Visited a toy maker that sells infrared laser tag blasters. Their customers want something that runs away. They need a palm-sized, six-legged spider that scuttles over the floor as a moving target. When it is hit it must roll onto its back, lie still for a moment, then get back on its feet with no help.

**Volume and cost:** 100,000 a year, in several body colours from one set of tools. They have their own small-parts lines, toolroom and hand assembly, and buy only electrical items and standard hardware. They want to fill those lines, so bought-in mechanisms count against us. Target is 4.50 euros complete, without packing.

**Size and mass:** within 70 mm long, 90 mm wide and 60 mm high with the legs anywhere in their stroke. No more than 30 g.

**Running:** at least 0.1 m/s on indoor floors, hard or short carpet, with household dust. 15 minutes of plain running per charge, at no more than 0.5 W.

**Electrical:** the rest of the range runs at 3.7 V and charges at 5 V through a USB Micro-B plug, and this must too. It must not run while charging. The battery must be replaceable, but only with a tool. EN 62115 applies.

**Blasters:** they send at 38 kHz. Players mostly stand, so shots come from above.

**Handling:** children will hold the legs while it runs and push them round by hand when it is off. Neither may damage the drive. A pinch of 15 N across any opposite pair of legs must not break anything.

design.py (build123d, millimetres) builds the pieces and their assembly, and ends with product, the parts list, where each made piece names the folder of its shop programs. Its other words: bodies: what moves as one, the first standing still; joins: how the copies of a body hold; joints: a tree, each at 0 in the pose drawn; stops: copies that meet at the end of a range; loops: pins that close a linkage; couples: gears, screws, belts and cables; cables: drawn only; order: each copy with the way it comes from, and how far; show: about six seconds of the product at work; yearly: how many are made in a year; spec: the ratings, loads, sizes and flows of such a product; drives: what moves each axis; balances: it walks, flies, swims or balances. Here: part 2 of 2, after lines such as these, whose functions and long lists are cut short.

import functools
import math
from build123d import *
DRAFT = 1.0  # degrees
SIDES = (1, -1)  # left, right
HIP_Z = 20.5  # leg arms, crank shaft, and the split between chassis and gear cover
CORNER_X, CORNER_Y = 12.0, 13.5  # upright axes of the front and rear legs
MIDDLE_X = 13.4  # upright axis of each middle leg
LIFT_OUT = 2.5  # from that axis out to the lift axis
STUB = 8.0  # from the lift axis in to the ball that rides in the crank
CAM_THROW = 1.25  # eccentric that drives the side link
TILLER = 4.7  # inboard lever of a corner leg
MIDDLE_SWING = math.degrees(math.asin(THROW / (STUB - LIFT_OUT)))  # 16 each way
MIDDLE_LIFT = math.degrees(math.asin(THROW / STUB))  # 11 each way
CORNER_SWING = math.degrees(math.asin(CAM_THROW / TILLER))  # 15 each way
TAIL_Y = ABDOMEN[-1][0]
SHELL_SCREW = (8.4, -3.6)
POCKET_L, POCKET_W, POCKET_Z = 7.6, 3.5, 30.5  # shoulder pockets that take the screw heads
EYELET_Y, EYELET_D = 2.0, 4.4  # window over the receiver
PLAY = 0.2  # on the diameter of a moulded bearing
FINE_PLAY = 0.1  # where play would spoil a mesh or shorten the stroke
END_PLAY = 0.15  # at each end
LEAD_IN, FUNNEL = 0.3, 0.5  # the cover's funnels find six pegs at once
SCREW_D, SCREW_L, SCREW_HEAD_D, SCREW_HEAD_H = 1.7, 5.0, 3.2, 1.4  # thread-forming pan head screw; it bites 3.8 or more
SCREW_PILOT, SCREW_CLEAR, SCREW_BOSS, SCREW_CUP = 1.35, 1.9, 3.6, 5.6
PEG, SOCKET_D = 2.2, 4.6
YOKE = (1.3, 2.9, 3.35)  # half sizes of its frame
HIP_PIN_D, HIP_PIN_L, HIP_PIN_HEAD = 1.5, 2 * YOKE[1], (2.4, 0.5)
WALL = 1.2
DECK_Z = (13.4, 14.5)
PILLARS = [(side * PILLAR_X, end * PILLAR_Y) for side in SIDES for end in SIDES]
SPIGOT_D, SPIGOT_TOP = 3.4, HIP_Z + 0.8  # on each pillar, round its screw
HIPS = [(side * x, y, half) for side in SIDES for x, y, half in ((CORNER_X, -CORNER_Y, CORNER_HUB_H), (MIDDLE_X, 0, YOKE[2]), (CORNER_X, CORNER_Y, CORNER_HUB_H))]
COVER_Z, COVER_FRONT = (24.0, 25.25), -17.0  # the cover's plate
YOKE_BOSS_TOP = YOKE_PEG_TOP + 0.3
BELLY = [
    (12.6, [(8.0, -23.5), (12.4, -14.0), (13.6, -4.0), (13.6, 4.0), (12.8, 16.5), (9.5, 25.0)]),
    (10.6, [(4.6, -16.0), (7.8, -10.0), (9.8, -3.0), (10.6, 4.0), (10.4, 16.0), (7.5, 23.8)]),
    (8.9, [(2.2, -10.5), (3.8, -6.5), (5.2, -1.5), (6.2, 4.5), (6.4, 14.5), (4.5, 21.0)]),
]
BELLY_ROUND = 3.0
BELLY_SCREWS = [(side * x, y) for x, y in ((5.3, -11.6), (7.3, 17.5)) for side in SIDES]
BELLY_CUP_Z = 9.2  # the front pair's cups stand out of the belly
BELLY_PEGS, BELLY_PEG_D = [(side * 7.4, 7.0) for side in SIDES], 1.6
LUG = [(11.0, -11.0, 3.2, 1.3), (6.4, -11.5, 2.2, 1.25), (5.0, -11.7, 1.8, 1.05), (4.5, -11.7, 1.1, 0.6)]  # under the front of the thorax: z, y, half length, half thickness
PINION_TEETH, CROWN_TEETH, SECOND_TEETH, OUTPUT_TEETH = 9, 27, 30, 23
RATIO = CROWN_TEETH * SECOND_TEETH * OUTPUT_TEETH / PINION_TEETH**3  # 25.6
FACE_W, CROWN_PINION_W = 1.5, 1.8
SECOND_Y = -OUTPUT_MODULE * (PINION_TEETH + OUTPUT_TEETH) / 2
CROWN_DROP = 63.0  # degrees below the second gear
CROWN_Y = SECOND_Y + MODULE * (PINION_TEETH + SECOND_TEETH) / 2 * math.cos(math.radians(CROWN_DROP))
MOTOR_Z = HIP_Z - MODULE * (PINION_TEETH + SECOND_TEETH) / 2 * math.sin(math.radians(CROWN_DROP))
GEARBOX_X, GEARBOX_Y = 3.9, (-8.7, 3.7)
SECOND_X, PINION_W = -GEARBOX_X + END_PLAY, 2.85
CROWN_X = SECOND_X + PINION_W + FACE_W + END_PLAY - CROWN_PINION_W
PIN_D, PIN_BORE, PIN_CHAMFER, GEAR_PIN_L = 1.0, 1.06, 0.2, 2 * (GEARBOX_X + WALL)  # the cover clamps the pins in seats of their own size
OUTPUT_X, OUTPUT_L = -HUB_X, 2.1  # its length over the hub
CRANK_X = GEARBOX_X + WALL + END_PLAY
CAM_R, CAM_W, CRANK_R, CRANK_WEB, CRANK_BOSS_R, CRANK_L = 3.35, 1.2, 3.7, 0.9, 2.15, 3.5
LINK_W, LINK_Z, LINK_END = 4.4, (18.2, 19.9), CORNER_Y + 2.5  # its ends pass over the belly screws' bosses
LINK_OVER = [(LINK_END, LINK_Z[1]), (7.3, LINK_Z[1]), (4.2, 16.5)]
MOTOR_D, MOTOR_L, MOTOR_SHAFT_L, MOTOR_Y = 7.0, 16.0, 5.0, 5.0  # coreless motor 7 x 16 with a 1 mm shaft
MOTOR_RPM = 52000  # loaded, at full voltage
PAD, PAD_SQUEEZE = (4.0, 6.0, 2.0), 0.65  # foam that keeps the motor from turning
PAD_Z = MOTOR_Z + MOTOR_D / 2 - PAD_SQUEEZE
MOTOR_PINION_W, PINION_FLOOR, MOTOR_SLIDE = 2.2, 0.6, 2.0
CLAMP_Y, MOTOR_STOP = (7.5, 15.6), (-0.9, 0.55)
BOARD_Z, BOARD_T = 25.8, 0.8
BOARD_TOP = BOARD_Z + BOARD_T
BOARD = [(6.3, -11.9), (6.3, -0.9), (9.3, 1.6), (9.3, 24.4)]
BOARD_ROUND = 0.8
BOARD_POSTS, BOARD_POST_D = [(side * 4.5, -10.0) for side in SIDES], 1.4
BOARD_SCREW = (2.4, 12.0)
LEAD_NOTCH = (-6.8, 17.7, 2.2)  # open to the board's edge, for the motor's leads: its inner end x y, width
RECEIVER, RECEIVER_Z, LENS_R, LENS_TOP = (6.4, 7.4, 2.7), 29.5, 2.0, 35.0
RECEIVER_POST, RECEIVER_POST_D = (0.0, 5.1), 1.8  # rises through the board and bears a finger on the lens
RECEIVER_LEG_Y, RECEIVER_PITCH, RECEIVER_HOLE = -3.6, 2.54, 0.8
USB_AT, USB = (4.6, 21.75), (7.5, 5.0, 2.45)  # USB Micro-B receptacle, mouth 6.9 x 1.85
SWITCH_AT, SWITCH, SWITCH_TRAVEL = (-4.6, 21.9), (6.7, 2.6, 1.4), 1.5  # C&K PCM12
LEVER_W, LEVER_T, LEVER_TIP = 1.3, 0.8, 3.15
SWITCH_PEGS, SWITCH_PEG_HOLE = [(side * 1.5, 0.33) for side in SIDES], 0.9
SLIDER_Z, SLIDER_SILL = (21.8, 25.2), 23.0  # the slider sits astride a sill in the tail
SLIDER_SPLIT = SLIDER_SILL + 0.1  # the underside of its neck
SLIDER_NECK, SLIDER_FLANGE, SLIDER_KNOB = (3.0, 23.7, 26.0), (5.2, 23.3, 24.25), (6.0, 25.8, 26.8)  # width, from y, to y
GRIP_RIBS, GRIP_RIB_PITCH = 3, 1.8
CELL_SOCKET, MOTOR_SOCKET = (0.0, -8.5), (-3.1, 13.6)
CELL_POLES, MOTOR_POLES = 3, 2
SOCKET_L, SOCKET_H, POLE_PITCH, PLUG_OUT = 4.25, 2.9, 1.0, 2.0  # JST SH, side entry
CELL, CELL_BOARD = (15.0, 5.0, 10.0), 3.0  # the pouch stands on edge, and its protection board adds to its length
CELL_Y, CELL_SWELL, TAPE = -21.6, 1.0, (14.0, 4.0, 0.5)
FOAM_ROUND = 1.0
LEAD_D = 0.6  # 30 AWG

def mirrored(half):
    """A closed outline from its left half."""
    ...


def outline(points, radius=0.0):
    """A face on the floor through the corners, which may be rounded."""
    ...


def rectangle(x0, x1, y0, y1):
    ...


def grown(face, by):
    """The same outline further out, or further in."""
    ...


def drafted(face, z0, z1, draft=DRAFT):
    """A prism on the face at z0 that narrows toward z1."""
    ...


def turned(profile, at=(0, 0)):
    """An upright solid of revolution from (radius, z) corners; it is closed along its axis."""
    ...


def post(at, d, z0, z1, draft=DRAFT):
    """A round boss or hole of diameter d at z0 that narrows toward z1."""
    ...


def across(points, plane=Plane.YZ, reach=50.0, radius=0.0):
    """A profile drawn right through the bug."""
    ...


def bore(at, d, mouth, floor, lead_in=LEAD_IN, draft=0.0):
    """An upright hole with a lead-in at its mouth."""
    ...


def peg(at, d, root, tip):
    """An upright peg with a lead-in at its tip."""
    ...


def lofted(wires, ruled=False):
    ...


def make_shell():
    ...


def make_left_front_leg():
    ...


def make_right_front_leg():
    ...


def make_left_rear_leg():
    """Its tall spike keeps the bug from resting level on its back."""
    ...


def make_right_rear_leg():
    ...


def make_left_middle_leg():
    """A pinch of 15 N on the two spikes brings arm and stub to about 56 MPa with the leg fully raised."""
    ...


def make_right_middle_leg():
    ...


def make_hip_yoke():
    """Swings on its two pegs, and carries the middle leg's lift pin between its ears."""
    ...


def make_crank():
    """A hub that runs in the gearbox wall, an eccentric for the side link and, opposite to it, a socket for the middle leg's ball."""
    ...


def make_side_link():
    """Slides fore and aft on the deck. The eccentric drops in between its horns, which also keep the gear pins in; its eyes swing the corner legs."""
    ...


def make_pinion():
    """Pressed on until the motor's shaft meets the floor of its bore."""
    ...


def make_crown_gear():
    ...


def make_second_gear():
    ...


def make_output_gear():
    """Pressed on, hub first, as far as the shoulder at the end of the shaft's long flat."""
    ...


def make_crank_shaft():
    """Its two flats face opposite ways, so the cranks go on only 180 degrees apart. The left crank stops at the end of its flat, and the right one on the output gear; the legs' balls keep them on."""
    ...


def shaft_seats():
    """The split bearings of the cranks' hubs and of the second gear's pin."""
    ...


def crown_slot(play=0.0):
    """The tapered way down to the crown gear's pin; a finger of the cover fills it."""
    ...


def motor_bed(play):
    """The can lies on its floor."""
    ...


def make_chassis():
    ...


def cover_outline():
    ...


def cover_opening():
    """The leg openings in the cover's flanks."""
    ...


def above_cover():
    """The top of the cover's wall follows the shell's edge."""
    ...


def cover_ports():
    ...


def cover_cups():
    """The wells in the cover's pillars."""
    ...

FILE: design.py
@functools.cache
def make_gear_cover():
    bottom, top = COVER_Z
    body, high = cover_outline(), 30
    with BuildPart() as cover:
        # Wall up to the shell's edge, and the plate, which leaves the cell's bay open
        add(drafted(body, HIP_Z, high))
        add(above_cover(), mode=Mode.SUBTRACT)
        room = drafted(grown(body, -WALL), HIP_Z, high)
        add(room - drafted(rectangle(-30, 30, COVER_FRONT, 40), high, bottom), mode=Mode.SUBTRACT)
        add(drafted(grown(body, -WALL - 0.05), high, top) & drafted(rectangle(-30, 30, COVER_FRONT, 40), high, top), mode=Mode.SUBTRACT)
        add(cover_opening(), mode=Mode.SUBTRACT)
        # Windows for the gears, and for the parts and leads under the board's tail
        thrust = SECOND_X + PINION_W + FACE_W + END_PLAY
        add(drafted(rectangle(-GEARBOX_X + 0.04, -1.0, -GEARBOX_Y[1], GEARBOX_Y[1]), top, bottom), mode=Mode.SUBTRACT)
        add(drafted(rectangle(thrust - FACE_W - 0.6, thrust, SECOND_Y - 3.6, SECOND_Y + 3.6), top, bottom), mode=Mode.SUBTRACT)
        add(drafted(rectangle(-8.9, 8.9, CLAMP_Y[1] + WALL / 2 + 0.3, TAIL_Y - 1.5), top, bottom), mode=Mode.SUBTRACT)
        add(cover_ports(), mode=Mode.SUBTRACT)
        # Bearing caps, with a finger over the crown gear's pin
        for side in SIDES:
            x0, x1 = side * GEARBOX_X, side * (GEARBOX_X + WALL)
            add(drafted(rectangle(x0 - side * 0.03, x1 + side * 0.03, GEARBOX_Y[0], GEARBOX_Y[1] + 0.6), bottom, HIP_Z, DRAFT / 2))
            finger = drafted(rectangle(x0 - side * 0.06, x1 + side * 0.06, CROWN_Y - 2, CROWN_Y + 2), bottom, MOTOR_Z + PIN_D / 2, DRAFT / 2)
            add(finger & across([(CROWN_Y + y, z) for y, z in crown_slot(0.04)]))
        add(shaft_seats(), mode=Mode.SUBTRACT)
        # Rib that takes the second gear's end thrust
        add(drafted(rectangle(thrust + 0.03, thrust + 1.3, SECOND_Y - 2.0, SECOND_Y + 2.0), bottom, HIP_Z + PIN_D, DRAFT / 2))
        # Ribs over the motor, and the seat of its pad
        add([drafted(rectangle(-2.9, 2.9, y - WALL / 2 - 0.05, y + WALL / 2 + 0.05), bottom, MOTOR_Z + 2.4, DRAFT / 2) for y in CLAMP_Y])
        add(motor_bed(PLAY / 2), mode=Mode.SUBTRACT)
        add(drafted(rectangle(-1.0, 1.0, *CLAMP_Y), bottom, PAD_Z + PAD[2]))
        for end, low in ((TAIL_Y - 0.8, HIP_Z), (TAIL_Y - 1.6, MOTOR_Z + 2.2)):  # stop behind the motor
            add(drafted(rectangle(*MOTOR_STOP, MOTOR_Y + MOTOR_L + 0.3, end), bottom, low, DRAFT / 2))
        # Leg sockets and pillars
        add([post((x, y), SOCKET_D, bottom, HIP_Z + hub + END_PLAY) for x, y, hub in HIPS if y])
        add([post((x, y), SOCKET_D, top, YOKE_BOSS_TOP) & drafted(body, HIP_Z, high) for x, y, _ in HIPS if not y])
        add([bore((x, y), PEG + PLAY, HIP_Z + hub + END_PLAY, high, FUNNEL) for x, y, hub in HIPS], mode=Mode.SUBTRACT)
        add([post(at, SCREW_CUP + 0.1, bottom, HIP_Z) for at in PILLARS])
        add(cover_cups(), mode=Mode.SUBTRACT)
        add([bore(at, SPIGOT_D + FINE_PLAY, HIP_Z, SPIGOT_TOP) for at in PILLARS], mode=Mode.SUBTRACT)
        add([post(at, SCREW_CLEAR, SPIGOT_TOP, SPIGOT_TOP + WALL, 0) for at in PILLARS], mode=Mode.SUBTRACT)
        # Bosses for the shell, posts and a boss for the board
        for side in SIDES:
            at = (side * SHELL_SCREW[0], SHELL_SCREW[1])
            add(post(at, SCREW_BOSS + 0.15, top, POCKET_Z - 1.0))
            add(bore(at, SCREW_PILOT, POCKET_Z - 1.0, POCKET_Z - SCREW_L - 0.5), mode=Mode.SUBTRACT)
        add([post(at, 2 * BOARD_POST_D, top, BOARD_Z) for at in BOARD_POSTS])
        add([peg(at, BOARD_POST_D, BOARD_Z, BOARD_TOP + 2 * LEAD_IN) for at in BOARD_POSTS])
        add(post(RECEIVER_POST, RECEIVER_POST_D, top, RECEIVER_Z - 0.1))
        add([post(BOARD_SCREW, SCREW_BOSS, top, BOARD_Z), post(BOARD_SCREW, SCREW_BOSS, bottom, BOARD_TOP - SCREW_L - 0.2)])
        add(bore(BOARD_SCREW, SCREW_PILOT, BOARD_Z, HIP_Z), mode=Mode.SUBTRACT)
        add([drafted(rectangle(side * 9.1, side * 10.3, 19, 22), top, BOARD_Z) for side in SIDES])  # under the board's tail
        # Windows for the eccentrics and the cranks
        for x, y in ((CRANK_X + CAM_W + 0.3, 3.5), (CRANK_X + CRANK_L + 0.35, 1.75)):
            add([drafted(rectangle(side * (GEARBOX_X + WALL), side * x, -y, y), high, bottom, DRAFT / 2) for side in SIDES], mode=Mode.SUBTRACT)
    return cover.part


def belly_level(k, z=None, inset=0.0):
    """One outline of the belly, or of the room inside it."""
    face = outline(mirrored(BELLY[k][1]))
    corners = [min(grown(face, -inset).vertices(), key=lambda v: math.dist((v.X, v.Y), p)) for p in BELLY[k][1]] if inset else None
    half = [(v.X, v.Y) for v in corners] if inset else BELLY[k][1]
    return Pos(0, 0, z or BELLY[k][0]) * outline(mirrored(half), BELLY_ROUND - inset).outer_wire()


@functools.cache
def make_belly():
    top, floor = DECK_Z[0], BELLY[2][0]
    lug = [Pos(0, y, z) * outline(mirrored([(b, -a), (b, a)]), 0.8 * b).outer_wire() for z, y, a, b in LUG]
    with BuildPart() as room:
        add(lofted([belly_level(0, top, WALL), belly_level(1, BELLY[1][0] + 0.95, 0.65), belly_level(2, floor + WALL, 0.3)]))
        add([post(at, SCREW_CUP + 0.3, floor, top) for at in BELLY_SCREWS], mode=Mode.SUBTRACT)
        add([post(at, BELLY_PEG_D + 0.4, floor, top) for at in BELLY_PEGS], mode=Mode.SUBTRACT)
    with BuildPart() as belly:
        add(lofted([belly_level(k) for k in range(3)]))
        add(lofted([belly_level(0), belly_level(0, top, -0.05)], True))
        add(lofted(lug, True))
        add([turned([(SCREW_CUP / 2 - 0.3, BELLY_CUP_Z), (SCREW_CUP / 2 + 0.1, BELLY_CUP_Z + 2.3), (SCREW_CUP / 2 + 0.12, top - 0.5)], at) for at in BELLY_SCREWS[:2]])
        add(room.part, mode=Mode.SUBTRACT)
        add([post(at, SCREW_HEAD_D + 0.35, floor - 1, top - WALL) for at in BELLY_SCREWS], mode=Mode.SUBTRACT)
        add([post(at, SCREW_CLEAR, top - WALL, top, 0) for at in BELLY_SCREWS], mode=Mode.SUBTRACT)
        add([peg(at, BELLY_PEG_D, top, DECK_Z[1] - 0.1) for at in BELLY_PEGS])
    return belly.part


# Board


def make_board():
    x, y, width = LEAD_NOTCH
    edge = -BOARD[-1][0]
    notch = [(edge, y + width / 2), (x, y + width / 2), (x, y - width / 2), (edge, y - width / 2)]
    with BuildPart() as board:
        with BuildSketch():
            add(outline([*BOARD, (edge, BOARD[-1][1]), *notch, *((-a, b) for a, b in BOARD[-2::-1])], BOARD_ROUND))
            for at, d in board_holes():
                with Locations(at):
                    Circle(d / 2, mode=Mode.SUBTRACT)
            with Locations((0, RECEIVER_LEG_Y)), GridLocations(RECEIVER_PITCH, 0, 3, 1):
                Circle(RECEIVER_HOLE / 2, mode=Mode.SUBTRACT)
            with Locations(SWITCH_AT), Locations(*SWITCH_PEGS):
                Circle(SWITCH_PEG_HOLE / 2, mode=Mode.SUBTRACT)
        extrude(amount=BOARD_T)
    return board.part


def board_holes():
    return [*((at, BOARD_POST_D + PLAY) for at in BOARD_POSTS), (BOARD_SCREW, SCREW_CLEAR), (RECEIVER_POST, RECEIVER_POST_D + 0.4)]


def make_switch_slider():
    """Carries the switch's short lever out through the tail; the switch holds it down on its sill."""
    bottom, top = SLIDER_Z
    neck, flange, knob = (rectangle(-w / 2, w / 2, y0, y1) for w, y0, y1 in (SLIDER_NECK, SLIDER_FLANGE, SLIDER_KNOB))
    lever_z = BOARD_Z - (SWITCH[2] + LEVER_T) / 2
    with BuildPart() as slider:
        add(drafted(neck, SLIDER_SPLIT, top))
        add([drafted(flange, SLIDER_SPLIT, z) for z in (bottom, BOARD_Z - SWITCH[2] - 0.1)])
        add([drafted(knob, SLIDER_SPLIT, z) for z in SLIDER_Z])
        with Locations((0, SLIDER_KNOB[2] - 0.1)), GridLocations(GRIP_RIB_PITCH, 0, GRIP_RIBS, 1):
            add(turned([(0.42, bottom), (0.45, SLIDER_SPLIT), (0.41, top)]))
        notch = rectangle(-LEVER_W / 2 - 0.06, LEVER_W / 2 + 0.06, SWITCH_AT[1], SWITCH_AT[1] + LEVER_TIP + PLAY)
        add(drafted(notch, top, lever_z - 0.1), mode=Mode.SUBTRACT)
    return slider.part


# Pins and foam

ON_FLOOR = (Align.CENTER, Align.CENTER, Align.MIN)


def make_gear_pin():
    with BuildPart() as pin:
        Cylinder(PIN_D / 2, GEAR_PIN_L, align=ON_FLOOR)
        chamfer(pin.edges().filter_by(GeomType.CIRCLE), PIN_CHAMFER)
    return pin.part


def hip_pin_profile():
    """Radius and z, from the tip up."""
    r, (head, height) = HIP_PIN_D / 2, HIP_PIN_HEAD
    return [(r - LEAD_IN, -HIP_PIN_L), (r, LEAD_IN - HIP_PIN_L), (r, 0), (head / 2, 0), (head / 2, height - 0.2), (head / 2 - 0.2, height)]


def make_hip_pin():
    """Knurled under its head, which stops on the yoke."""
    with BuildPart() as pin:
        add(turned(hip_pin_profile()))
    return pin.part


def foam(size):
    with BuildPart() as pad:
        with BuildSketch():
            RectangleRounded(*size[:2], FOAM_ROUND)
        extrude(amount=size[2])
    return pad.part


def make_cell_tape():
    return foam(TAPE)


def make_motor_pad():
    return foam(PAD)


# Bought parts


def make_screw():
    with BuildPart() as screw:
        add(turned([(0.3, -SCREW_L), (SCREW_D / 2, 1 - SCREW_L), (SCREW_D / 2, 0), (SCREW_HEAD_D / 2, 0), (SCREW_HEAD_D / 2, 0.8), (SCREW_HEAD_D / 2 - 0.5, SCREW_HEAD_H)]))
        add([drafted(rectangle(-a, a, -b, b), SCREW_HEAD_H, 0.5, 8) for a, b in ((0.9, 0.25), (0.25, 0.9))], mode=Mode.SUBTRACT)  # cross recess
    return screw.part


def make_motor():
    with BuildPart() as can:
        with Locations((0, 0, -MOTOR_L)):
            Cylinder(MOTOR_D / 2, MOTOR_L, align=ON_FLOOR)
        fillet(can.edges().group_by(Axis.Z)[-1], 0.4)
        Cylinder(1.25, 0.5, align=ON_FLOOR)  # front bearing
        with Locations((0, 0, -MOTOR_L)):
            Cylinder(MOTOR_D / 2 - 0.5, 0.8, mode=Mode.SUBTRACT)  # the brush cap lies inside the rim
        with Locations((0, 0, 0.5)):
            Hole(PIN_D / 2 + 0.03, MOTOR_L - 2.4)
    return can.part


def make_motor_shaft():
    with BuildPart() as shaft:
        with Locations((0, 0, 3 - MOTOR_L)):
            Cylinder(PIN_D / 2, MOTOR_SHAFT_L + MOTOR_L - 3, align=ON_FLOOR)
        chamfer(shaft.edges().group_by(Axis.Z)[-1], 0.1)
    return shaft.part


def make_cell():
    length, thickness, height = CELL
    with BuildPart() as cell:
        with Locations((-CELL_BOARD / 2, 0)):
            Box(length, thickness, height, align=ON_FLOOR)
        fillet(cell.edges().filter_by(Axis.X), 1.0)
        with Locations((length / 2, 0, 0.5)):
            Box(CELL_BOARD, thickness - 0.6, height - 1, align=ON_FLOOR)  # protection circuit and thermistor under tape
    return cell.part


def make_receiver():
    """Lies on its back, lens up, on three legs bent down into the board."""
    width, length, height = RECEIVER
    leg, middle = 0.45, RECEIVER_Z + height / 2
    with BuildPart() as receiver:
        with Locations((0, EYELET_Y - 0.5, RECEIVER_Z)):
            Box(width, length, height, align=ON_FLOOR)
        chamfer(receiver.edges().filter_by(Axis.Y), 0.4)
        with Locations((0, EYELET_Y, RECEIVER_Z + height)):
            Cylinder(LENS_R, LENS_TOP - RECEIVER_Z - height, align=ON_FLOOR)
        fillet(receiver.edges().group_by(Axis.Z)[-1], 0.8 * LENS_R)
        with Locations((0, RECEIVER_LEG_Y, 0)), GridLocations(RECEIVER_PITCH, 0, 3, 1):
            with Locations((0, 0, BOARD_Z - 0.3)):
                Cylinder(RECEIVER_HOLE / 2 - 0.05, BOARD_T + 0.6, align=ON_FLOOR)  # tinned end
                Box(leg, leg, middle - BOARD_Z + 0.3, align=ON_FLOOR)
            with Locations((0, 1.0 - leg / 2, middle)):
                Box(leg, 2.0, leg)
    return receiver.part


def micro_b(width, height):
    """The keyed section of a USB Micro-B shell."""
    return outline(mirrored([(width / 2 - 0.75, -height / 2), (width / 2, 0.75 - height / 2), (width / 2, height / 2)]), 0.3)


def make_charge_socket():
    """Mouth toward +y; it stands on z = 0."""
    width, length, height = USB
    mouth = Plane((0, 3.35, height / 2), (1, 0, 0), (0, -1, 0))
    with BuildPart() as socket:
        extrude(mouth * micro_b(width, height), length)
        extrude(mouth * micro_b(6.9, 1.85), 3.6, mode=Mode.SUBTRACT)
        with Locations(mouth * Pos(0, 0.35, 0.7)):
            Box(5.0, 0.6, 3.0, align=ON_FLOOR)  # tongue
    return socket.part


def make_switch():
    width, length, height = SWITCH
    with BuildPart() as switch:
        with Locations((0, 0.3)):
            Box(width, length, height, align=ON_FLOOR)
        with Locations(*SWITCH_PEGS):
            Cylinder(SWITCH_PEG_HOLE / 2 - 0.08, 1.0)
        with Locations((0, 0.6, height / 2)):
            Box(2.6 + SWITCH_TRAVEL, 1.0, 0.9, mode=Mode.SUBTRACT)
            with Locations((0, 1.0)):
                Box(1.4 + SWITCH_TRAVEL, 1.2, 0.9, mode=Mode.SUBTRACT)
    return switch.part


def make_switch_lever():
    with BuildPart() as lever:
        with Locations((0, 0.6, SWITCH[2] / 2)):
            Box(2.6, 0.9, LEVER_T)
            Box(LEVER_W, LEVER_TIP - 0.6, LEVER_T, align=(Align.CENTER, Align.MIN, Align.CENTER))
    return lever.part


def plug_nose(poles, more=0.0):
    """The keyed part of the plug that enters its socket."""
    half = (poles + 1) * POLE_PITCH / 2
    section = outline(mirrored([(half + more, -0.95), (half + more, 0.45), (half - 0.5, 0.95)]))
    return Plane((0, 2.575, SOCKET_H / 2), (1, 0, 0), (0, -1, 0)) * drafted(section, 0, 3.0, 0)


def header(poles):
    """Mouth toward +y; it stands on z = 0."""
    with BuildPart() as socket:
        with Locations((0, 0.45)):
            Box((poles + 2) * POLE_PITCH, SOCKET_L, SOCKET_H, align=ON_FLOOR)
        add(plug_nose(poles), mode=Mode.SUBTRACT)
    return socket.part


def plug(poles):
    with BuildPart() as housing:
        add(plug_nose(poles, 0.01))
        with Locations((0, 2.575 + PLUG_OUT / 2, SOCKET_H / 2)):
            Box((poles + 2) * POLE_PITCH, PLUG_OUT, SOCKET_H - 0.3)
    return housing.part


def make_lead_socket():
    return header(MOTOR_POLES)


def make_lead_plug():
    return plug(MOTOR_POLES)


def make_cell_socket():
    return header(CELL_POLES)


def make_cell_plug():
    return plug(CELL_POLES)




def hip(side, x, y, angle):
    return Location((side * x, y, 0), (0, 0, angle))


def on_cross_axis(x, y, z, tooth=0.0):
    """A gear's place: its axis along +x, its first tooth so many degrees from +y toward +z."""
    return Plane((x, y, z), (0, math.cos(math.radians(tooth)), math.sin(math.radians(tooth))), (1, 0, 0)).location


def on_motor_axis(y, way):
    return Plane((0, y, MOTOR_Z), (1, 0, 0), (0, way, 0)).location


def under_board(at):
    return Location((*at, BOARD_Z), (0, 180, 0))


def point(place, *at):
    return [round(v, 4) for v in (place * Pos(*at)).position]


HAND = {1: "left", -1: "right"}
FRONT_HIP = {side: hip(side, CORNER_X, -CORNER_Y, CORNER_SWING) for side in SIDES}
REAR_HIP = {side: hip(side, CORNER_X, CORNER_Y, CORNER_SWING) for side in SIDES}
MIDDLE_HIP = {side: hip(side, MIDDLE_X, 0, -MIDDLE_SWING) for side in SIDES}
ABOUT = {1: Rot(0, 0, 0), -1: Rot(0, 0, 180)}  # yokes, cranks and links serve both sides
YOKE_AT = {side: MIDDLE_HIP[side] * ABOUT[side] for side in SIDES}
CRANK_AT = {side: ABOUT[side] * on_cross_axis(CRANK_X, 0, HIP_Z, -90) for side in SIDES}
LINK_AT = {side: ABOUT[side] * Pos(0, -CAM_THROW) for side in SIDES}
CELL_SOCKET_AT, MOTOR_SOCKET_AT = Location((*CELL_SOCKET, BOARD_TOP), (0, 0, 180)), Pos(*MOTOR_SOCKET, BOARD_TOP)
SCREW_AT = [
    *(Pos(*at, SPIGOT_TOP + WALL) for at in PILLARS),
    Pos(*BOARD_SCREW, BOARD_TOP),
    *(Location((*at, DECK_Z[0] - WALL), (180, 0, 0)) for at in BELLY_SCREWS),
    *(Pos(side * SHELL_SCREW[0], SHELL_SCREW[1], POCKET_Z) for side in SIDES),
]

if __name__ == "__main__":
    assembly = Compound(children=[
        Location() * make_chassis(),  # Chassis-1
        Location() * make_gear_cover(),  # Gear cover-1
        Location() * make_belly(),  # Belly-1
        Location() * make_shell(),  # Shell-1
        FRONT_HIP[1] * make_left_front_leg(),  # Left front leg-1
        FRONT_HIP[-1] * make_right_front_leg(),  # Right front leg-1
        MIDDLE_HIP[1] * make_left_middle_leg(),  # Left middle leg-1
        MIDDLE_HIP[-1] * make_right_middle_leg(),  # Right middle leg-1
        REAR_HIP[1] * make_left_rear_leg(),  # Left rear leg-1
        REAR_HIP[-1] * make_right_rear_leg(),  # Right rear leg-1
        *[YOKE_AT[side] * make_hip_yoke() for side in SIDES],  # Hip yoke
        *[YOKE_AT[side] * Location((LIFT_OUT, YOKE[1], HIP_Z), (-90, 0, 0)) * make_hip_pin() for side in SIDES],  # Hip pin
        *[LINK_AT[side] * make_side_link() for side in SIDES],  # Side link
        *[CRANK_AT[side] * make_crank() for side in SIDES],  # Crank
        on_cross_axis(0, 0, HIP_Z) * make_crank_shaft(),  # Crank shaft-1
        on_cross_axis(OUTPUT_X, 0, HIP_Z, 180) * make_output_gear(),  # Output gear-1
        on_cross_axis(SECOND_X, SECOND_Y, HIP_Z, 180) * make_second_gear(),  # Second gear-1
        on_cross_axis(CROWN_X, CROWN_Y, MOTOR_Z, -CROWN_DROP) * make_crown_gear(),  # Crown gear-1
        *[on_cross_axis(-GEAR_PIN_L / 2, y, z) * make_gear_pin() for y, z in ((CROWN_Y, MOTOR_Z), (SECOND_Y, HIP_Z))],  # Gear pin
        on_motor_axis(MOTOR_Y - MOTOR_SHAFT_L - PINION_FLOOR, 1) * make_pinion(),  # Pinion-1
        on_motor_axis(MOTOR_Y, -1) * make_motor(),  # Motor-1
        on_motor_axis(MOTOR_Y, -1) * make_motor_shaft(),  # Motor shaft-1
        Pos(0, sum(CLAMP_Y) / 2, PAD_Z) * make_motor_pad(),  # Motor pad-1
        Pos(0, 0, BOARD_Z) * make_board(),  # Board-1
        Location() * make_receiver(),  # Receiver-1
        under_board(USB_AT) * make_charge_socket(),  # Charge socket-1
        under_board(SWITCH_AT) * make_switch(),  # Switch-1
        under_board(SWITCH_AT) * Pos(SWITCH_TRAVEL / 2, 0) * make_switch_lever(),  # Switch lever-1
        Pos(SWITCH_AT[0] - SWITCH_TRAVEL / 2, 0) * make_switch_slider(),  # Switch slider-1
        MOTOR_SOCKET_AT * make_lead_socket(),  # Lead socket-1
        MOTOR_SOCKET_AT * make_lead_plug(),  # Lead plug-1
        CELL_SOCKET_AT * make_cell_socket(),  # Cell socket-1
        CELL_SOCKET_AT * make_cell_plug(),  # Cell plug-1
        Pos(0, CELL_Y, DECK_Z[1]) * make_cell_tape(),  # Cell tape-1
        Pos(0, CELL_Y, DECK_Z[1] + TAPE[2]) * make_cell(),  # Cell-1
        *[at * make_screw() for at in SCREW_AT],  # Screw
    ])


def leg_joints(side):
    hand, up = HAND[side], [0, 0, 1]
    lift_at = point(YOKE_AT[side], LIFT_OUT, 0, HIP_Z)
    bar = point(LINK_AT[side], CRANK_X + LINK_W / 2, 0, LINK_OVER[-1][1] - 1)
    lift_axis = [b - a for a, b in zip(lift_at, point(YOKE_AT[side], LIFT_OUT, -1, HIP_Z))]
    return [
        {"name": f"{hand} middle swing", "type": "hinge", "on": "body", "moves": f"{hand} yoke", "at": [side * MIDDLE_X, 0, HIP_Z], "axis": up, "range": [0, 2 * MIDDLE_SWING]},
        {"name": f"{hand} middle lift", "type": "hinge", "on": f"{hand} yoke", "moves": f"{hand} middle leg", "at": lift_at, "axis": lift_axis, "range": [-MIDDLE_LIFT, MIDDLE_LIFT]},
        {"name": f"{hand} front swing", "type": "hinge", "on": "body", "moves": f"{hand} front leg", "at": [side * CORNER_X, -CORNER_Y, HIP_Z], "axis": up, "range": [-2 * CORNER_SWING, 0]},
        {"name": f"{hand} rear swing", "type": "hinge", "on": "body", "moves": f"{hand} rear leg", "at": [side * CORNER_X, CORNER_Y, HIP_Z], "axis": up, "range": [-2 * CORNER_SWING, 0]},
        {"name": f"{hand} link", "type": "slide", "on": "body", "moves": f"{hand} link", "at": bar, "axis": [0, side, 0], "range": [0, 2 * CAM_THROW]},
    ]


def leg_loops(side):
    hand = HAND[side]
    return [
        # The ball turns every way and slides along a round socket
        {"between": ["crank", f"{hand} middle leg"], "type": "slot", "at": point(YOKE_AT[side], LIFT_OUT - STUB, 0, HIP_Z), "axis": [0, 0, 1], "along": [1, 0, 0]},
        *({"between": [f"{hand} link", f"{hand} {place} leg"], "type": "slot", "at": point(at[side], -side * TILLER, 0, sum(LINK_Z) / 2), "axis": [0, 0, 1], "along": [1, 0, 0]}
          for place, at in (("front", FRONT_HIP), ("rear", REAR_HIP))),
        {"between": [f"{hand} link", "crank"], "type": "slot", "at": point(CRANK_AT[side], 0, -CAM_THROW, CAM_W / 2), "axis": [1, 0, 0], "along": [0, 0, 1]},
    ]


def cell_lead(k, colour):
    x, pole = CELL[0] / 2, point(CELL_SOCKET_AT, k * POLE_PITCH, 2.575 + PLUG_OUT, SOCKET_H / 2)
    return {"d": LEAD_D, "finish": colour, "through": [
        ["body", [x, CELL_Y + k, DECK_Z[1] + TAPE[2] + CELL[2] - 0.5], [0, 0, 1]],
        ["body", [x - 4, CELL_Y + k, BOARD_TOP + 1], [-1, 0.3, 0.2]],
        ["body", pole, [0, 1, 0]]]}


def motor_lead(k, colour):
    """35 long: up behind the motor, through the cover's tail window and the board's notch, and in a loop to the plug."""
    end, pole = MOTOR_Y + MOTOR_L, point(MOTOR_SOCKET_AT, k * POLE_PITCH / 2, 2.575 + PLUG_OUT, SOCKET_H / 2)
    x, y, _ = LEAD_NOTCH
    return {"d": LEAD_D, "finish": colour, "through": [
        ["body", [k * 1.2, end - 0.4, MOTOR_Z], [0, 1, 0]],
        ["body", [k * 0.5 - 3.0, end + 2.2, MOTOR_Z + 2.3], [-0.8, 0, 1]],
        ["body", [x + 1 + k * 0.4, end - 0.7, HIP_Z + 0.8], [-0.4, -1, 0.8]],
        ["body", [x - 0.9 + k * 0.4, y, BOARD_Z], [0, 0, 1]],
        ["body", [x + 1.2 + k * 0.3, y + 4.2 - k * 0.4, BOARD_TOP + 1.3], [1, 0.2, 0]],
        ["body", pole, [0, -1, 0]]]}


def made(folder, material, finish):
    return {"folder": folder, "material": material, "finish": finish}


SMOKE = "#3b3324 plastic"
WHITE, POM, WIRE = "#eeeae0 plastic", "acetal (POM)", "cold-heading steel C10C"
MOTOR = "coreless motor 7 x 16, shaft 1 with knurled end, 3.7 V, 60000 rpm, 3.2 ohm, 0.57 mNm per A"
POUCH_CELL = "lithium polymer pouch cell 501015, 3.7 V, 45 mAh, 20 C, with protection board and 10k thermistor, three leads"
SLIDE_SWITCH = "slide switch SPDT C&K PCM12, 6.7 x 2.6, 1.5 mm travel, right angle, surface mount"
UP, DOWN = [0, 0, 1], [0, 0, -1]

product = {
    "name": "Laser tag spider toy robot",
    "yearly": 100000,

    "pieces": {
        "Shell": made("shell", "ABS", "#f07fa2 plastic"),
        "Chassis": made("chassis", "PC", SMOKE),
        "Gear cover": made("gear_cover", "PC", SMOKE),
        "Belly": made("belly", "PC", SMOKE),
        **{f"{hand} {place} leg": made(f"{hand.lower()}_{place}_leg", "PC", SMOKE) for hand in ("Left", "Right") for place in ("front", "middle", "rear")},
        "Hip yoke": made("hip_yoke", POM, "black plastic"),
        "Side link": made("side_link", POM, "black plastic"),
        "Crank": made("crank", POM, "black plastic"),
        "Switch slider": made("switch_slider", POM, "black plastic"),
        "Pinion": made("pinion", "PA6", WHITE),
        "Crown gear": made("crown_gear", "PA6", WHITE),
        "Second gear": made("second_gear", "PA6", WHITE),
        "Output gear": made("output_gear", POM, WHITE),
        "Crank shaft": made("crank_shaft", WIRE, "nickel"),
        "Board": made("board", "FR4", "green"),
        "Cell tape": made("cell_tape", "foam", "white foam"),
        "Motor pad": made("motor_pad", "foam", "black foam"),
        "Gear pin": made("gear_pin", WIRE, "nickel"),
        "Hip pin": made("hip_pin", WIRE, "nickel"),
        "Screw": {"bought": "TAPPING 1.7x5"},
        "Motor": {"bought": MOTOR, "material": "steel, nickel plated", "finish": "nickel", "grams": 2.6},
        "Motor shaft": {"bought": MOTOR, "material": "stainless steel", "finish": "steel", "grams": 0.15},
        "Cell": {"bought": POUCH_CELL, "material": "foil pouch, lithium polymer", "finish": "silver foil", "grams": 1.6},
        "Receiver": {"bought": "infrared receiver module VS1838B, 38 kHz, 2.7 to 5.5 V, metal shield", "material": "epoxy in tinned steel", "finish": "chrome", "grams": 0.4},
        "Charge socket": {"bought": "USB Micro-B receptacle, surface mount, 5 V", "material": "stainless steel", "finish": "steel", "grams": 0.2},
        "Switch": {"bought": SLIDE_SWITCH, "material": "steel", "finish": "steel", "grams": 0.08},
        "Switch lever": {"bought": SLIDE_SWITCH, "material": "PA6", "finish": "black plastic", "grams": 0.01},
        "Lead socket": {"bought": "JST SH header SM02B-SRSS-TB, 2 poles, 1 A", "material": "PA6", "finish": WHITE, "grams": 0.05},
        "Lead plug": {"bought": "JST SH plug SHR-02V-S-B, 2 poles, 1 A", "material": "PA6", "finish": WHITE, "grams": 0.03},
        "Cell socket": {"bought": "JST SH header SM03B-SRSS-TB, 3 poles, 1 A", "material": "PA6", "finish": WHITE, "grams": 0.06},
        "Cell plug": {"bought": "JST SH plug SHR-03V-S-B, 3 poles, 1 A", "material": "PA6", "finish": WHITE, "grams": 0.04},
    },
    "bodies": {
        "body": ["Chassis-1"],
        "crank": ["Crank shaft-1", "Output gear-1", "Crank-1", "Crank-2"],
        "second gear": ["Second gear-1"],
        "crown gear": ["Crown gear-1"],
        "rotor": ["Motor shaft-1", "Pinion-1"],
        **{f"{hand} {place} leg": [f"{hand.title()} {place} leg-1"] for hand in HAND.values() for place in ("front", "middle", "rear")},
        **{f"{hand} yoke": [f"Hip yoke-{n}", f"Hip pin-{n}"] for n, hand in enumerate(HAND.values(), 1)},
        **{f"{hand} link": [f"Side link-{n}"] for n, hand in enumerate(HAND.values(), 1)},
        "switch lever": ["Switch lever-1", "Switch slider-1"],
    },
    "joins": [
        # The knurls under the pinion and under the hip pins' heads are drawn plain
        ["Pinion-1", "Motor shaft-1", "press"],
        *([part, "Crank shaft-1", "press"] for part in ("Output gear-1", "Crank-1", "Crank-2")),
        *([f"Hip pin-{n}", f"Hip yoke-{n}", "press"] for n in (1, 2)),
        *([part, "Board-1", "solder"] for part in ("Receiver-1", "Charge socket-1", "Switch-1", "Lead socket-1", "Cell socket-1")),
        *([f"{kind} plug-1", f"{kind} socket-1", "press"] for kind in ("Lead", "Cell")),  # plugged in, and held by the contacts' grip
        ["Cell tape-1", "Chassis-1", "glue"],
        ["Cell-1", "Cell tape-1", "glue"],
        ["Motor pad-1", "Gear cover-1", "glue"],
    ],
    "joints": [
        {"name": "crank", "type": "hinge", "on": "body", "moves": "crank", "at": [0, 0, HIP_Z], "axis": [1, 0, 0]},
        {"name": "second gear", "type": "hinge", "on": "body", "moves": "second gear", "at": [0, SECOND_Y, HIP_Z], "axis": [1, 0, 0]},
        {"name": "crown gear", "type": "hinge", "on": "body", "moves": "crown gear", "at": [0, CROWN_Y, MOTOR_Z], "axis": [1, 0, 0]},
        {"name": "rotor", "type": "hinge", "on": "body", "moves": "rotor", "at": [0, MOTOR_Y, MOTOR_Z], "axis": [0, 1, 0]},
        *leg_joints(1),
        *leg_joints(-1),
        {"name": "switch", "type": "slide", "on": "body", "moves": "switch lever", "at": [*SWITCH_AT, BOARD_Z - SWITCH[2] / 2], "axis": [1, 0, 0], "range": [0, SWITCH_TRAVEL]},
    ],
    # The legs and links have no stops: the cranks set their travel.
    "stops": [{"joint": "switch", "at": at, "between": ["Switch lever-1", "Switch-1"]} for at in (0, SWITCH_TRAVEL)],
    "loops": [*leg_loops(1), *leg_loops(-1)],
    "couples": [
        {"follows": "second gear", "drive": "crank", "ratio": -OUTPUT_TEETH / PINION_TEETH, "between": ["Second gear-1", "Output gear-1"]},
        {"follows": "crown gear", "drive": "second gear", "ratio": -SECOND_TEETH / PINION_TEETH, "between": ["Crown gear-1", "Second gear-1"]},
        {"follows": "rotor", "drive": "crown gear", "ratio": -CROWN_TEETH / PINION_TEETH, "between": ["Pinion-1", "Crown gear-1"]},
    ],
    # Motor, cell, fuse and bridge come to 4.3 ohm, so a stall takes 0.86 A: less 0.06 A idle, x 0.57 mN m per A x 25.6 x 0.7 gives the peak.
    # The 0.35 A that the fuse holds gives the rated torque.
    # The bug runs throttled to a third, at 11 turns a second. Full speed, 34 turns a second, is for tumbling:
    # the middle feet then strike at 0.8 m/s and the spikes at 0.65, and throw the body over the 10 mm that its centre must rise.
    "drives": [{"joint": "crank", "by": ["Motor-1", "Motor shaft-1"], "rated": 0.0029, "peak": 0.0081, "speed": MOTOR_RPM * 6 / RATIO}],
    "balances": True,
    # VBUS: 5 V, 50 mA, from the charge socket to the BQ21040, which charges the cell at 45 mA and lights the charge lamp. It reads the
    #   cell's thermistor on the third lead, charges only from 0 to 45 C, and has a safety timer. The motor stays off while VBUS is there.
    # BAT: 3.7 V, 0.86 A at stall, from the protected cell (0.9 A) through two leads and the front plug (1 A).
    # VCC: BAT behind an AO3401A (4 A), whose gate the slide switch works, and a resettable fuse; the switch is the only stop.
    #   It feeds the ATtiny202, the bridge (4 A) and, through a filter, the receiver.
    # Motor: 0.15 A running, from the bridge through the rear plug and two leads. No brake, no encoder. The controller reads the bridge's
    #   shunt on PA6, and stops a motor that is held for half a second; should it fail to, the fuse trips.
    #   PA3 sets the direction. PA2 throttles at 100 kHz, on the half of the bridge that has dead time, and the cell then gives 0.1 A.
    #   Full speed is throttled too, to an average of 3.7 V, while the cell gives more than that.
    #   Before it reverses, the controller shorts the winding through the bridge until the motor stands.
    # Receiver and tilt switch: on the board, to PA1 and, through a pull-up and filter, PA7. After a hit the controller gives bursts of
    #   full speed, a second at most and each way in turn, until the tilt switch says that the bug is over; it waits, and does the same
    #   until it is upright. It gives up after 20 s. The firmware is left out
    "cables": [cell_lead(1, "red pvc"), cell_lead(0, "black pvc"), cell_lead(-1, "yellow pvc"), motor_lead(1, "red pvc"), motor_lead(-1, "blue pvc")],
    "order": [
        {"group": "motor", "steps": [{"put": ["Motor-1", "Motor shaft-1"]}, {"put": ["Pinion-1"], "from": [0, -1, 0], "travel": 6}]},
        {"group": "crown", "steps": [{"put": ["Crown gear-1"]}, {"put": ["Gear pin-1"], "from": [1, 0, 0], "travel": 12}]},
        {"group": "second", "steps": [{"put": ["Second gear-1"]}, {"put": ["Gear pin-2"], "from": [1, 0, 0], "travel": 12}]},
        {"group": "crank", "steps": [
            {"put": ["Crank shaft-1"]},
            {"put": ["Output gear-1"], "from": [-1, 0, 0], "travel": 8},
            {"put": ["Crank-1"], "from": [1, 0, 0], "travel": 5},
            {"put": ["Crank-2"], "from": [-1, 0, 0], "travel": 5}]},
        {"group": "board", "steps": [
            {"put": ["Board-1"]},
            {"put": ["Lead socket-1", "Cell socket-1"], "from": UP, "travel": 6},
            {"put": ["Charge socket-1"], "from": DOWN, "travel": 6},
            {"put": ["Switch-1", "Switch lever-1"], "from": DOWN, "travel": 6},
            {"put": ["Receiver-1"], "from": UP, "travel": 8}]},
        {"group": "cover", "steps": [{"put": ["Gear cover-1"]}, {"put": ["Motor pad-1"], "from": DOWN, "travel": 8}]},
        # Each piece rests in its own seat before the next comes
        {"put": ["Chassis-1"]},
        {"put": ["Side link-1", "Side link-2"], "from": UP, "travel": 15},
        {"put": ["@crown"], "from": UP, "travel": 15},
        {"put": ["@motor"], "path": [[0, MOTOR_SLIDE, 0], [0, 0, 15]]},  # its plug is laid beside it, where the cover's tail window will be
        {"put": ["@crank"], "from": UP, "travel": 15},
        {"put": ["@second"], "path": [[0, -1.7, 1.0], [0, 0, 15]]},
        {"put": ["Hip yoke-1", "Hip yoke-2"], "from": UP, "travel": 15},
        *(step for n, side in enumerate(SIDES, 1) for step in (
            {"put": [f"{HAND[side].title()} middle leg-1"], "from": point(Rot(0, 0, -MIDDLE_SWING), side, 0, 0), "travel": 14},
            {"put": [f"Hip pin-{n}"], "from": point(Rot(0, 0, -MIDDLE_SWING), 0, side, 0), "travel": 7})),  # squeezed in against the far ear
        {"put": ["Left front leg-1", "Right front leg-1", "Left rear leg-1", "Right rear leg-1"], "from": UP, "travel": 30},
        {"put": ["Cell tape-1"], "from": UP, "travel": 35},
        {"put": ["@cover"], "from": UP, "travel": 35},  # after greasing gears, cranks and pegs
        {"put": ["Screw-1", "Screw-2", "Screw-3", "Screw-4"], "from": UP, "travel": 30},
        {"put": ["Switch slider-1"], "from": UP, "travel": 10},
        # The motor's plug is lifted out through the window and laid over the flank; the board's notch comes down round its leads
        {"put": ["@board"], "from": UP, "travel": 25},
        {"put": ["Screw-5"], "from": UP, "travel": 25},
        {"put": ["Lead plug-1"], "path": [[0, 4, 0], [0, 0, 10]]},
        {"put": ["Cell-1"], "from": UP, "travel": 25},  # it can be changed with only the shell off
        {"put": ["Cell plug-1"], "path": [[0, -4, 0], [0, 0, 10]]},
        {"put": ["Belly-1"], "from": DOWN, "travel": 16},
        {"put": ["Screw-6", "Screw-7", "Screw-8", "Screw-9"], "from": DOWN, "travel": 18},
        {"put": ["Shell-1"], "from": UP, "travel": 35},
        {"put": ["Screw-10", "Screw-11"], "from": UP, "travel": 22},
    ],
    "show": [
        {"move": {"switch": SWITCH_TRAVEL}, "seconds": 0.5},
        {"move": {"crank": 1080}, "seconds": 3.5, "steady": True},
        *({"move": {"crank": to}, "seconds": 1.2} for to in (0, 1080)),
    ],
    "spec": {"grams": 24, "volts": 3.7, "watts": 0.5, "run_hours": 0.25},
}
